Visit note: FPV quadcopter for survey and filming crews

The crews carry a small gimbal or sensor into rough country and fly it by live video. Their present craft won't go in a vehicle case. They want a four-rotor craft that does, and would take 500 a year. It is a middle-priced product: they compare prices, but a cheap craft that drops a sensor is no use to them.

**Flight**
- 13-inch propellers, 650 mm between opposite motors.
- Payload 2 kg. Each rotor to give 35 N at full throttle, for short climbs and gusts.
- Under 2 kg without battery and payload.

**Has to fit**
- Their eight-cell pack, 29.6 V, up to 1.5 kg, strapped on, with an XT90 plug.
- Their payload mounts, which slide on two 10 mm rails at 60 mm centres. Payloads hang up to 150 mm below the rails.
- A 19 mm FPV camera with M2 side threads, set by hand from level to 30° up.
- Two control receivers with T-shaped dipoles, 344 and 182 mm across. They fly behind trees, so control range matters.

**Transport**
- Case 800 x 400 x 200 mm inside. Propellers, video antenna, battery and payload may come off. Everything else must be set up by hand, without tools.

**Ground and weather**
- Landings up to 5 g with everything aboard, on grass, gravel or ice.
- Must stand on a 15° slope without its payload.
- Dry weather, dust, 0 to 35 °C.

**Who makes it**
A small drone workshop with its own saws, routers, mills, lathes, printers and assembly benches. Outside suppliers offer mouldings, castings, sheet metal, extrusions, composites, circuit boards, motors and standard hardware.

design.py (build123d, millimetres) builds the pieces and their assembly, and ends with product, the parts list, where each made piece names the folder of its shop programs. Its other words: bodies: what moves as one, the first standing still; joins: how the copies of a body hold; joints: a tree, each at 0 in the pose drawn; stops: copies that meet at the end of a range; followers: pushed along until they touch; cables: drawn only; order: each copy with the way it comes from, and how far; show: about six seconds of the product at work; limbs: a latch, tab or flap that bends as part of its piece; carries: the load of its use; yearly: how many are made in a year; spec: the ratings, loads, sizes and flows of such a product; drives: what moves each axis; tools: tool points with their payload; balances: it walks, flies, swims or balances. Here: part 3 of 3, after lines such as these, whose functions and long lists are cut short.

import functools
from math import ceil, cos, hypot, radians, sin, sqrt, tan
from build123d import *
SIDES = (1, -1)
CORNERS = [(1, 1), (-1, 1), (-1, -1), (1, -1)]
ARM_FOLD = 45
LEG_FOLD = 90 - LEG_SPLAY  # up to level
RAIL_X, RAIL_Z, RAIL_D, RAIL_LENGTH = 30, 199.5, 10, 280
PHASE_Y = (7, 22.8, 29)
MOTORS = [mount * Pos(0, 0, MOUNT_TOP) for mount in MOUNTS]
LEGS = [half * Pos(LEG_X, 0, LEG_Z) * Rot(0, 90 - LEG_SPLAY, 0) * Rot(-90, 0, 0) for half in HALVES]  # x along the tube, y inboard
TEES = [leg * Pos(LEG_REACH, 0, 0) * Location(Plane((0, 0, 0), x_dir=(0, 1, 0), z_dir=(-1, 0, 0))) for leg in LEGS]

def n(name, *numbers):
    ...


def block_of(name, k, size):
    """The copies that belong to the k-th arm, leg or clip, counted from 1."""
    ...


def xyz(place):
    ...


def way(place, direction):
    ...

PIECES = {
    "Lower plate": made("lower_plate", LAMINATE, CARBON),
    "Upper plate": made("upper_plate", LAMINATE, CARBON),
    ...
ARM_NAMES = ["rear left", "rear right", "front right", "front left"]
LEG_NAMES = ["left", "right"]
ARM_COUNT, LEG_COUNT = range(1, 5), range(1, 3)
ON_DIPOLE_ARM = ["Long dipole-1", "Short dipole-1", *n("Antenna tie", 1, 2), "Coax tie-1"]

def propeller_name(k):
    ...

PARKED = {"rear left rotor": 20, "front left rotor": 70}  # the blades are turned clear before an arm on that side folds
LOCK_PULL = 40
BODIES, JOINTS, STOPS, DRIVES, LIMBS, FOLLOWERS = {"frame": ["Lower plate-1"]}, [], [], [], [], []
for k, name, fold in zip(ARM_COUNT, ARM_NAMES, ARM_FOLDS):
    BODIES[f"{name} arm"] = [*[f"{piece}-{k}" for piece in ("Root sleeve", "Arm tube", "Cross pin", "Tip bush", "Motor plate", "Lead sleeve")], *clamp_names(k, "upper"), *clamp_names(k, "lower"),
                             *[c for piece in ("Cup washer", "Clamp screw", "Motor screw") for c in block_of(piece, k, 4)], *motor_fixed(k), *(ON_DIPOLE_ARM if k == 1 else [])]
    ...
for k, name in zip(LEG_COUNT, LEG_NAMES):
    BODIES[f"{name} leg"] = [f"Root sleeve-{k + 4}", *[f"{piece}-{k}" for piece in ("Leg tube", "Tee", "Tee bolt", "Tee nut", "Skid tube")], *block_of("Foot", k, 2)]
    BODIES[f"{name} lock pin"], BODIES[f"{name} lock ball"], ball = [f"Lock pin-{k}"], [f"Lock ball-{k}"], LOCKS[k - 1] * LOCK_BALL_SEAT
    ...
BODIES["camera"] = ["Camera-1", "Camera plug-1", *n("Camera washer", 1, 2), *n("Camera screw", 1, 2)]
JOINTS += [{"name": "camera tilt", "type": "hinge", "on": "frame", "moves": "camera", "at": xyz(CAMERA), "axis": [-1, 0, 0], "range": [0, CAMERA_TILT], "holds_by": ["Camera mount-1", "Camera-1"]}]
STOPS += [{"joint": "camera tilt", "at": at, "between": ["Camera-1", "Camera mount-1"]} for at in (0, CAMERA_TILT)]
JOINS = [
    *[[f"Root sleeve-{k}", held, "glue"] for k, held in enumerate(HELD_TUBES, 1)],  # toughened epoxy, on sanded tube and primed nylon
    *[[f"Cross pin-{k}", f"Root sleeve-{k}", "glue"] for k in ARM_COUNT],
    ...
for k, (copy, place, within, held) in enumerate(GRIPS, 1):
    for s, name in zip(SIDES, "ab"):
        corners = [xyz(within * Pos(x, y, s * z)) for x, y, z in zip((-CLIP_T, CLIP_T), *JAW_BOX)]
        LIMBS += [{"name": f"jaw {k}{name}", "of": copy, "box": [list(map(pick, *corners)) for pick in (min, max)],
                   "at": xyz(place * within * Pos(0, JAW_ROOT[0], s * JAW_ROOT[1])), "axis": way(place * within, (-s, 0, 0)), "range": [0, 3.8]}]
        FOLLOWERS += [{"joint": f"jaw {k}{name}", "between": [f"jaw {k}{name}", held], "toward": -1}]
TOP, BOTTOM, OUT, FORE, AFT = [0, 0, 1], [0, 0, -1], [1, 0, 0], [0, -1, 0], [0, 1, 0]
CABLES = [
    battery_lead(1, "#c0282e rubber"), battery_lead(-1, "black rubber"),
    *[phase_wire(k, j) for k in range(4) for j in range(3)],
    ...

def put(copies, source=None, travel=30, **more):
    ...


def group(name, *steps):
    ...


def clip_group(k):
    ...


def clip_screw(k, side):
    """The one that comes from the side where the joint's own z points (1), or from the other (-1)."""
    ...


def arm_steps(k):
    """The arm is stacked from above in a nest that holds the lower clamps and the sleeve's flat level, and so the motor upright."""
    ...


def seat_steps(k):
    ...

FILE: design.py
def leg_steps(k):
    leg = LEGS[k - 1]
    down, up, near, far = (way(leg, d) for d in (OUT, (-1, 0, 0), TOP, BOTTOM))
    feet, cheeks, screws, pivots = block_of("Foot", k, 2), block_of("Leg cheek", k, 2), block_of("Cheek screw", k, 4), block_of("Pivot screw", k + 4, 2)
    return [clip_group(k + 4),
            group(f"leg {k}", put(f"Leg tube-{k}"), put(f"@clip {k + 4}", up, 50), put(f"Root sleeve-{k + 4}", up), put(f"Tee-{k}", down, 40),
                  put(f"Tee bolt-{k}", way(leg, AFT), 40), put(f"Tee nut-{k}", way(leg, FORE)), put(f"Skid tube-{k}", near, 140),
                  put(feet[0], way(TEES[k - 1], AFT)), put(feet[1], way(TEES[k - 1], FORE))),
            put(cheeks[1], BOTTOM), put(screws[1::2], far), put(f"Pivot post-{k + 4}", near), put(pivots[1], far), put(f"@leg {k}", near, 130), put(clip_screw(k + 4, -1), far),
            put(cheeks[0], BOTTOM, 80), put([*screws[0::2], pivots[0], clip_screw(k + 4, 1)], near),
            put(f"Clip bolt-{k + 4}", FORE, 40), put(f"Clip nut-{k + 4}", AFT), put([f"Lock pin-{k}", f"Lock ball-{k}"], AFT, LOCK_PULL)]


def stop_steps(k):
    sx, sy = CORNERS[k - 1]
    return [group(f"rail stop {k}", put(f"Rail stop-{k}"), put(f"Stop insert-{k}", [-sx, 0, 0], 10), put(f"Stop screw-{k}", [sx, 0, 0])), put(f"@rail stop {k}", [0, sy, 0], 70)]


def bullets(name, side):
    return [c for k, (sx, _) in enumerate(CORNERS, 1) if sx == side for c in block_of(name, k, len(PHASE_Y))]


# Every screw in a metal thread takes medium threadlocker, the wires are drawn in as their pieces go on, and the propellers are balanced; the steps name none of this
ORDER = [
    put("Lower plate-1"),
    *[step for k in LEG_COUNT for step in seat_steps(k)], put(n("Seat screw", 1, 2, 3, 4), BOTTOM), put(n("Cheek block", 1, 2), BOTTOM), put(n("Block screw", 1, 2), TOP),
    put(n("Pivot post", *ARM_COUNT), TOP), put(n("Pivot screw", 2, 4, 6, 8), BOTTOM),
    put(["Video transmitter-1", *n("Receiver", 1, 2)], TOP), put(n("Transmitter screw", 1, 2, 3, 4), BOTTOM),
    *[step for k in LEG_COUNT for step in leg_steps(k)],
    put(n("Rail hanger", 1, 2, 3, 4), BOTTOM), put(n("Hanger screw", *range(1, 9)), TOP),
    *[step for k in ARM_COUNT for step in arm_steps(k)],
    group("speed controller", put("Speed controller-1"), *[put(bullets("Phase socket", s), TOP, 10) for s in SIDES]),
    group("upper plate", put("Upper plate-1"), put(n("Wire grommet", *ARM_COUNT), TOP, 10), put("Heat sink-1", TOP), put(n("Stack screw", 1, 2, 3, 4), BOTTOM),
          put(n("Stack spacer", 1, 2, 3, 4), TOP), put(n("Gap pad", 1, 3, 4), TOP), put("Gap pad-2", TOP), put("@speed controller", TOP), put(n("Stack nut", 1, 2, 3, 4), TOP),
          put(n("Deck standoff", 1, 2, 3, 4), TOP), put(n("Standoff screw", 1, 2, 3, 4), BOTTOM), put("Antenna mount-1", TOP), put("SMA socket-1", BOTTOM), put("SMA nut-1", TOP)),
    put("@upper plate", TOP, 60), put([*n("Pivot screw", 1, 3, 5, 7), *n("Clip bolt", *ARM_COUNT), *[clip_screw(k, 1) for k in ARM_COUNT]], TOP, 40), put(n("Clip nut", *ARM_COUNT), BOTTOM),
    put(n("Seat bar", 1, 2), TOP), put(n("Bar screw", 1, 2, 3, 4), TOP),
    put(n("Arm lock pin", *ARM_COUNT), TOP, LOCK_PULL),
    *[put(bullets("Phase plug", s), [s, 0, 0], 10) for s in SIDES],
    group("flight controller", put("Flight controller-1"), put(n("Stack grommet", 1, 2, 3, 4), TOP, 10)),
    put("@flight controller", TOP), put(n("Stack nut", 5, 6, 7, 8), TOP),
    group("camera", put("Camera mount-1"), put(n("Nose insert", 1, 2), BOTTOM, 10), put(["Camera-1", "Camera plug-1"], TOP),
          *[put(f"Camera {piece}-{k}", [s, 0, 0]) for k, s in enumerate(SIDES, 1) for piece in ("washer", "screw")]),
    put("@camera", TOP, 40), put(n("Nose spacer", 1, 2), FORE), put(n("Nose screw", 1, 2), BOTTOM, 40),
    put("Battery plug-1", TOP), put("Lead tie-1", in_place="tied"), put("Deck-1", TOP), put(n("Standoff screw", 5, 6, 7, 8), TOP), put("Video antenna-1", TOP),
    put(n("Rail grommet", 1, 2), AFT), put(n("Rail grommet", 3, 4), FORE), put(n("Rail", 1, 2), FORE, 240),
    *[step for k in range(1, 5) for step in stop_steps(k)],
    put(ON_DIPOLE_ARM[:2], BOTTOM), put(ON_DIPOLE_ARM[2:], in_place="tied"),
    put([propeller_name(k) for k in ARM_COUNT], TOP, 40), put(n("Propeller washer", *ARM_COUNT), TOP), put(n("Propeller nut", *ARM_COUNT), TOP),
]


def all_of(names, joint, value):
    return {f"{name} {joint}": value for name in names}


product = {
    "name": "13-inch FPV quadcopter",
    "yearly": 500,
    "balances": True,
    "pieces": PIECES,
    "bodies": BODIES,
    "joins": JOINS,
    "joints": JOINTS,
    "stops": STOPS,
    "limbs": LIMBS,
    "followers": FOLLOWERS,
    "drives": DRIVES,
    "tools": [{"on": "Rail-1", "at": [0, 0, RAIL_Z], "payload_kg": 2}],
    "cables": CABLES,
    "order": ORDER,
    "show": [
        {"move": {**PARKED, "camera tilt": 25}, "seconds": 0.4},
        {"move": all_of(ARM_NAMES, "lock", LOCK_PULL), "seconds": 0.4},
        *[{"move": all_of(pair, "fold", angle), "seconds": 0.5} for pair in (ARM_NAMES[0::2], ARM_NAMES[1::2]) for angle in (ARM_FOLD, 0)],
        {"move": all_of(ARM_NAMES, "lock", 0), "seconds": 0.4},
        *[{"move": all_of(LEG_NAMES, joint, to), "seconds": 0.4} for joint, to in (("leg lock", LOCK_PULL), ("leg fold", LEG_FOLD), ("leg fold", 0), ("leg lock", 0))],
        {"move": all_of(ARM_NAMES, "rotor", 720), "seconds": 1, "steady": True},
        {"move": all_of(ARM_NAMES, "rotor", 3600), "seconds": 2, "steady": True},
    ],
    "carries": [{"on": n("Rail", 1, 2), "newtons": 20}, {"on": ["Deck-1"], "newtons": 15}],  # payload and battery
    "spec": {"grams": 2000, "volts": 29.6,  # the mass is an estimate, with wires and board parts, without the battery
             "loads": [{"on": "Motor base-1", "newtons": 35, "way": TOP, "at": xyz(MOTORS[0])}]},  # full thrust
}
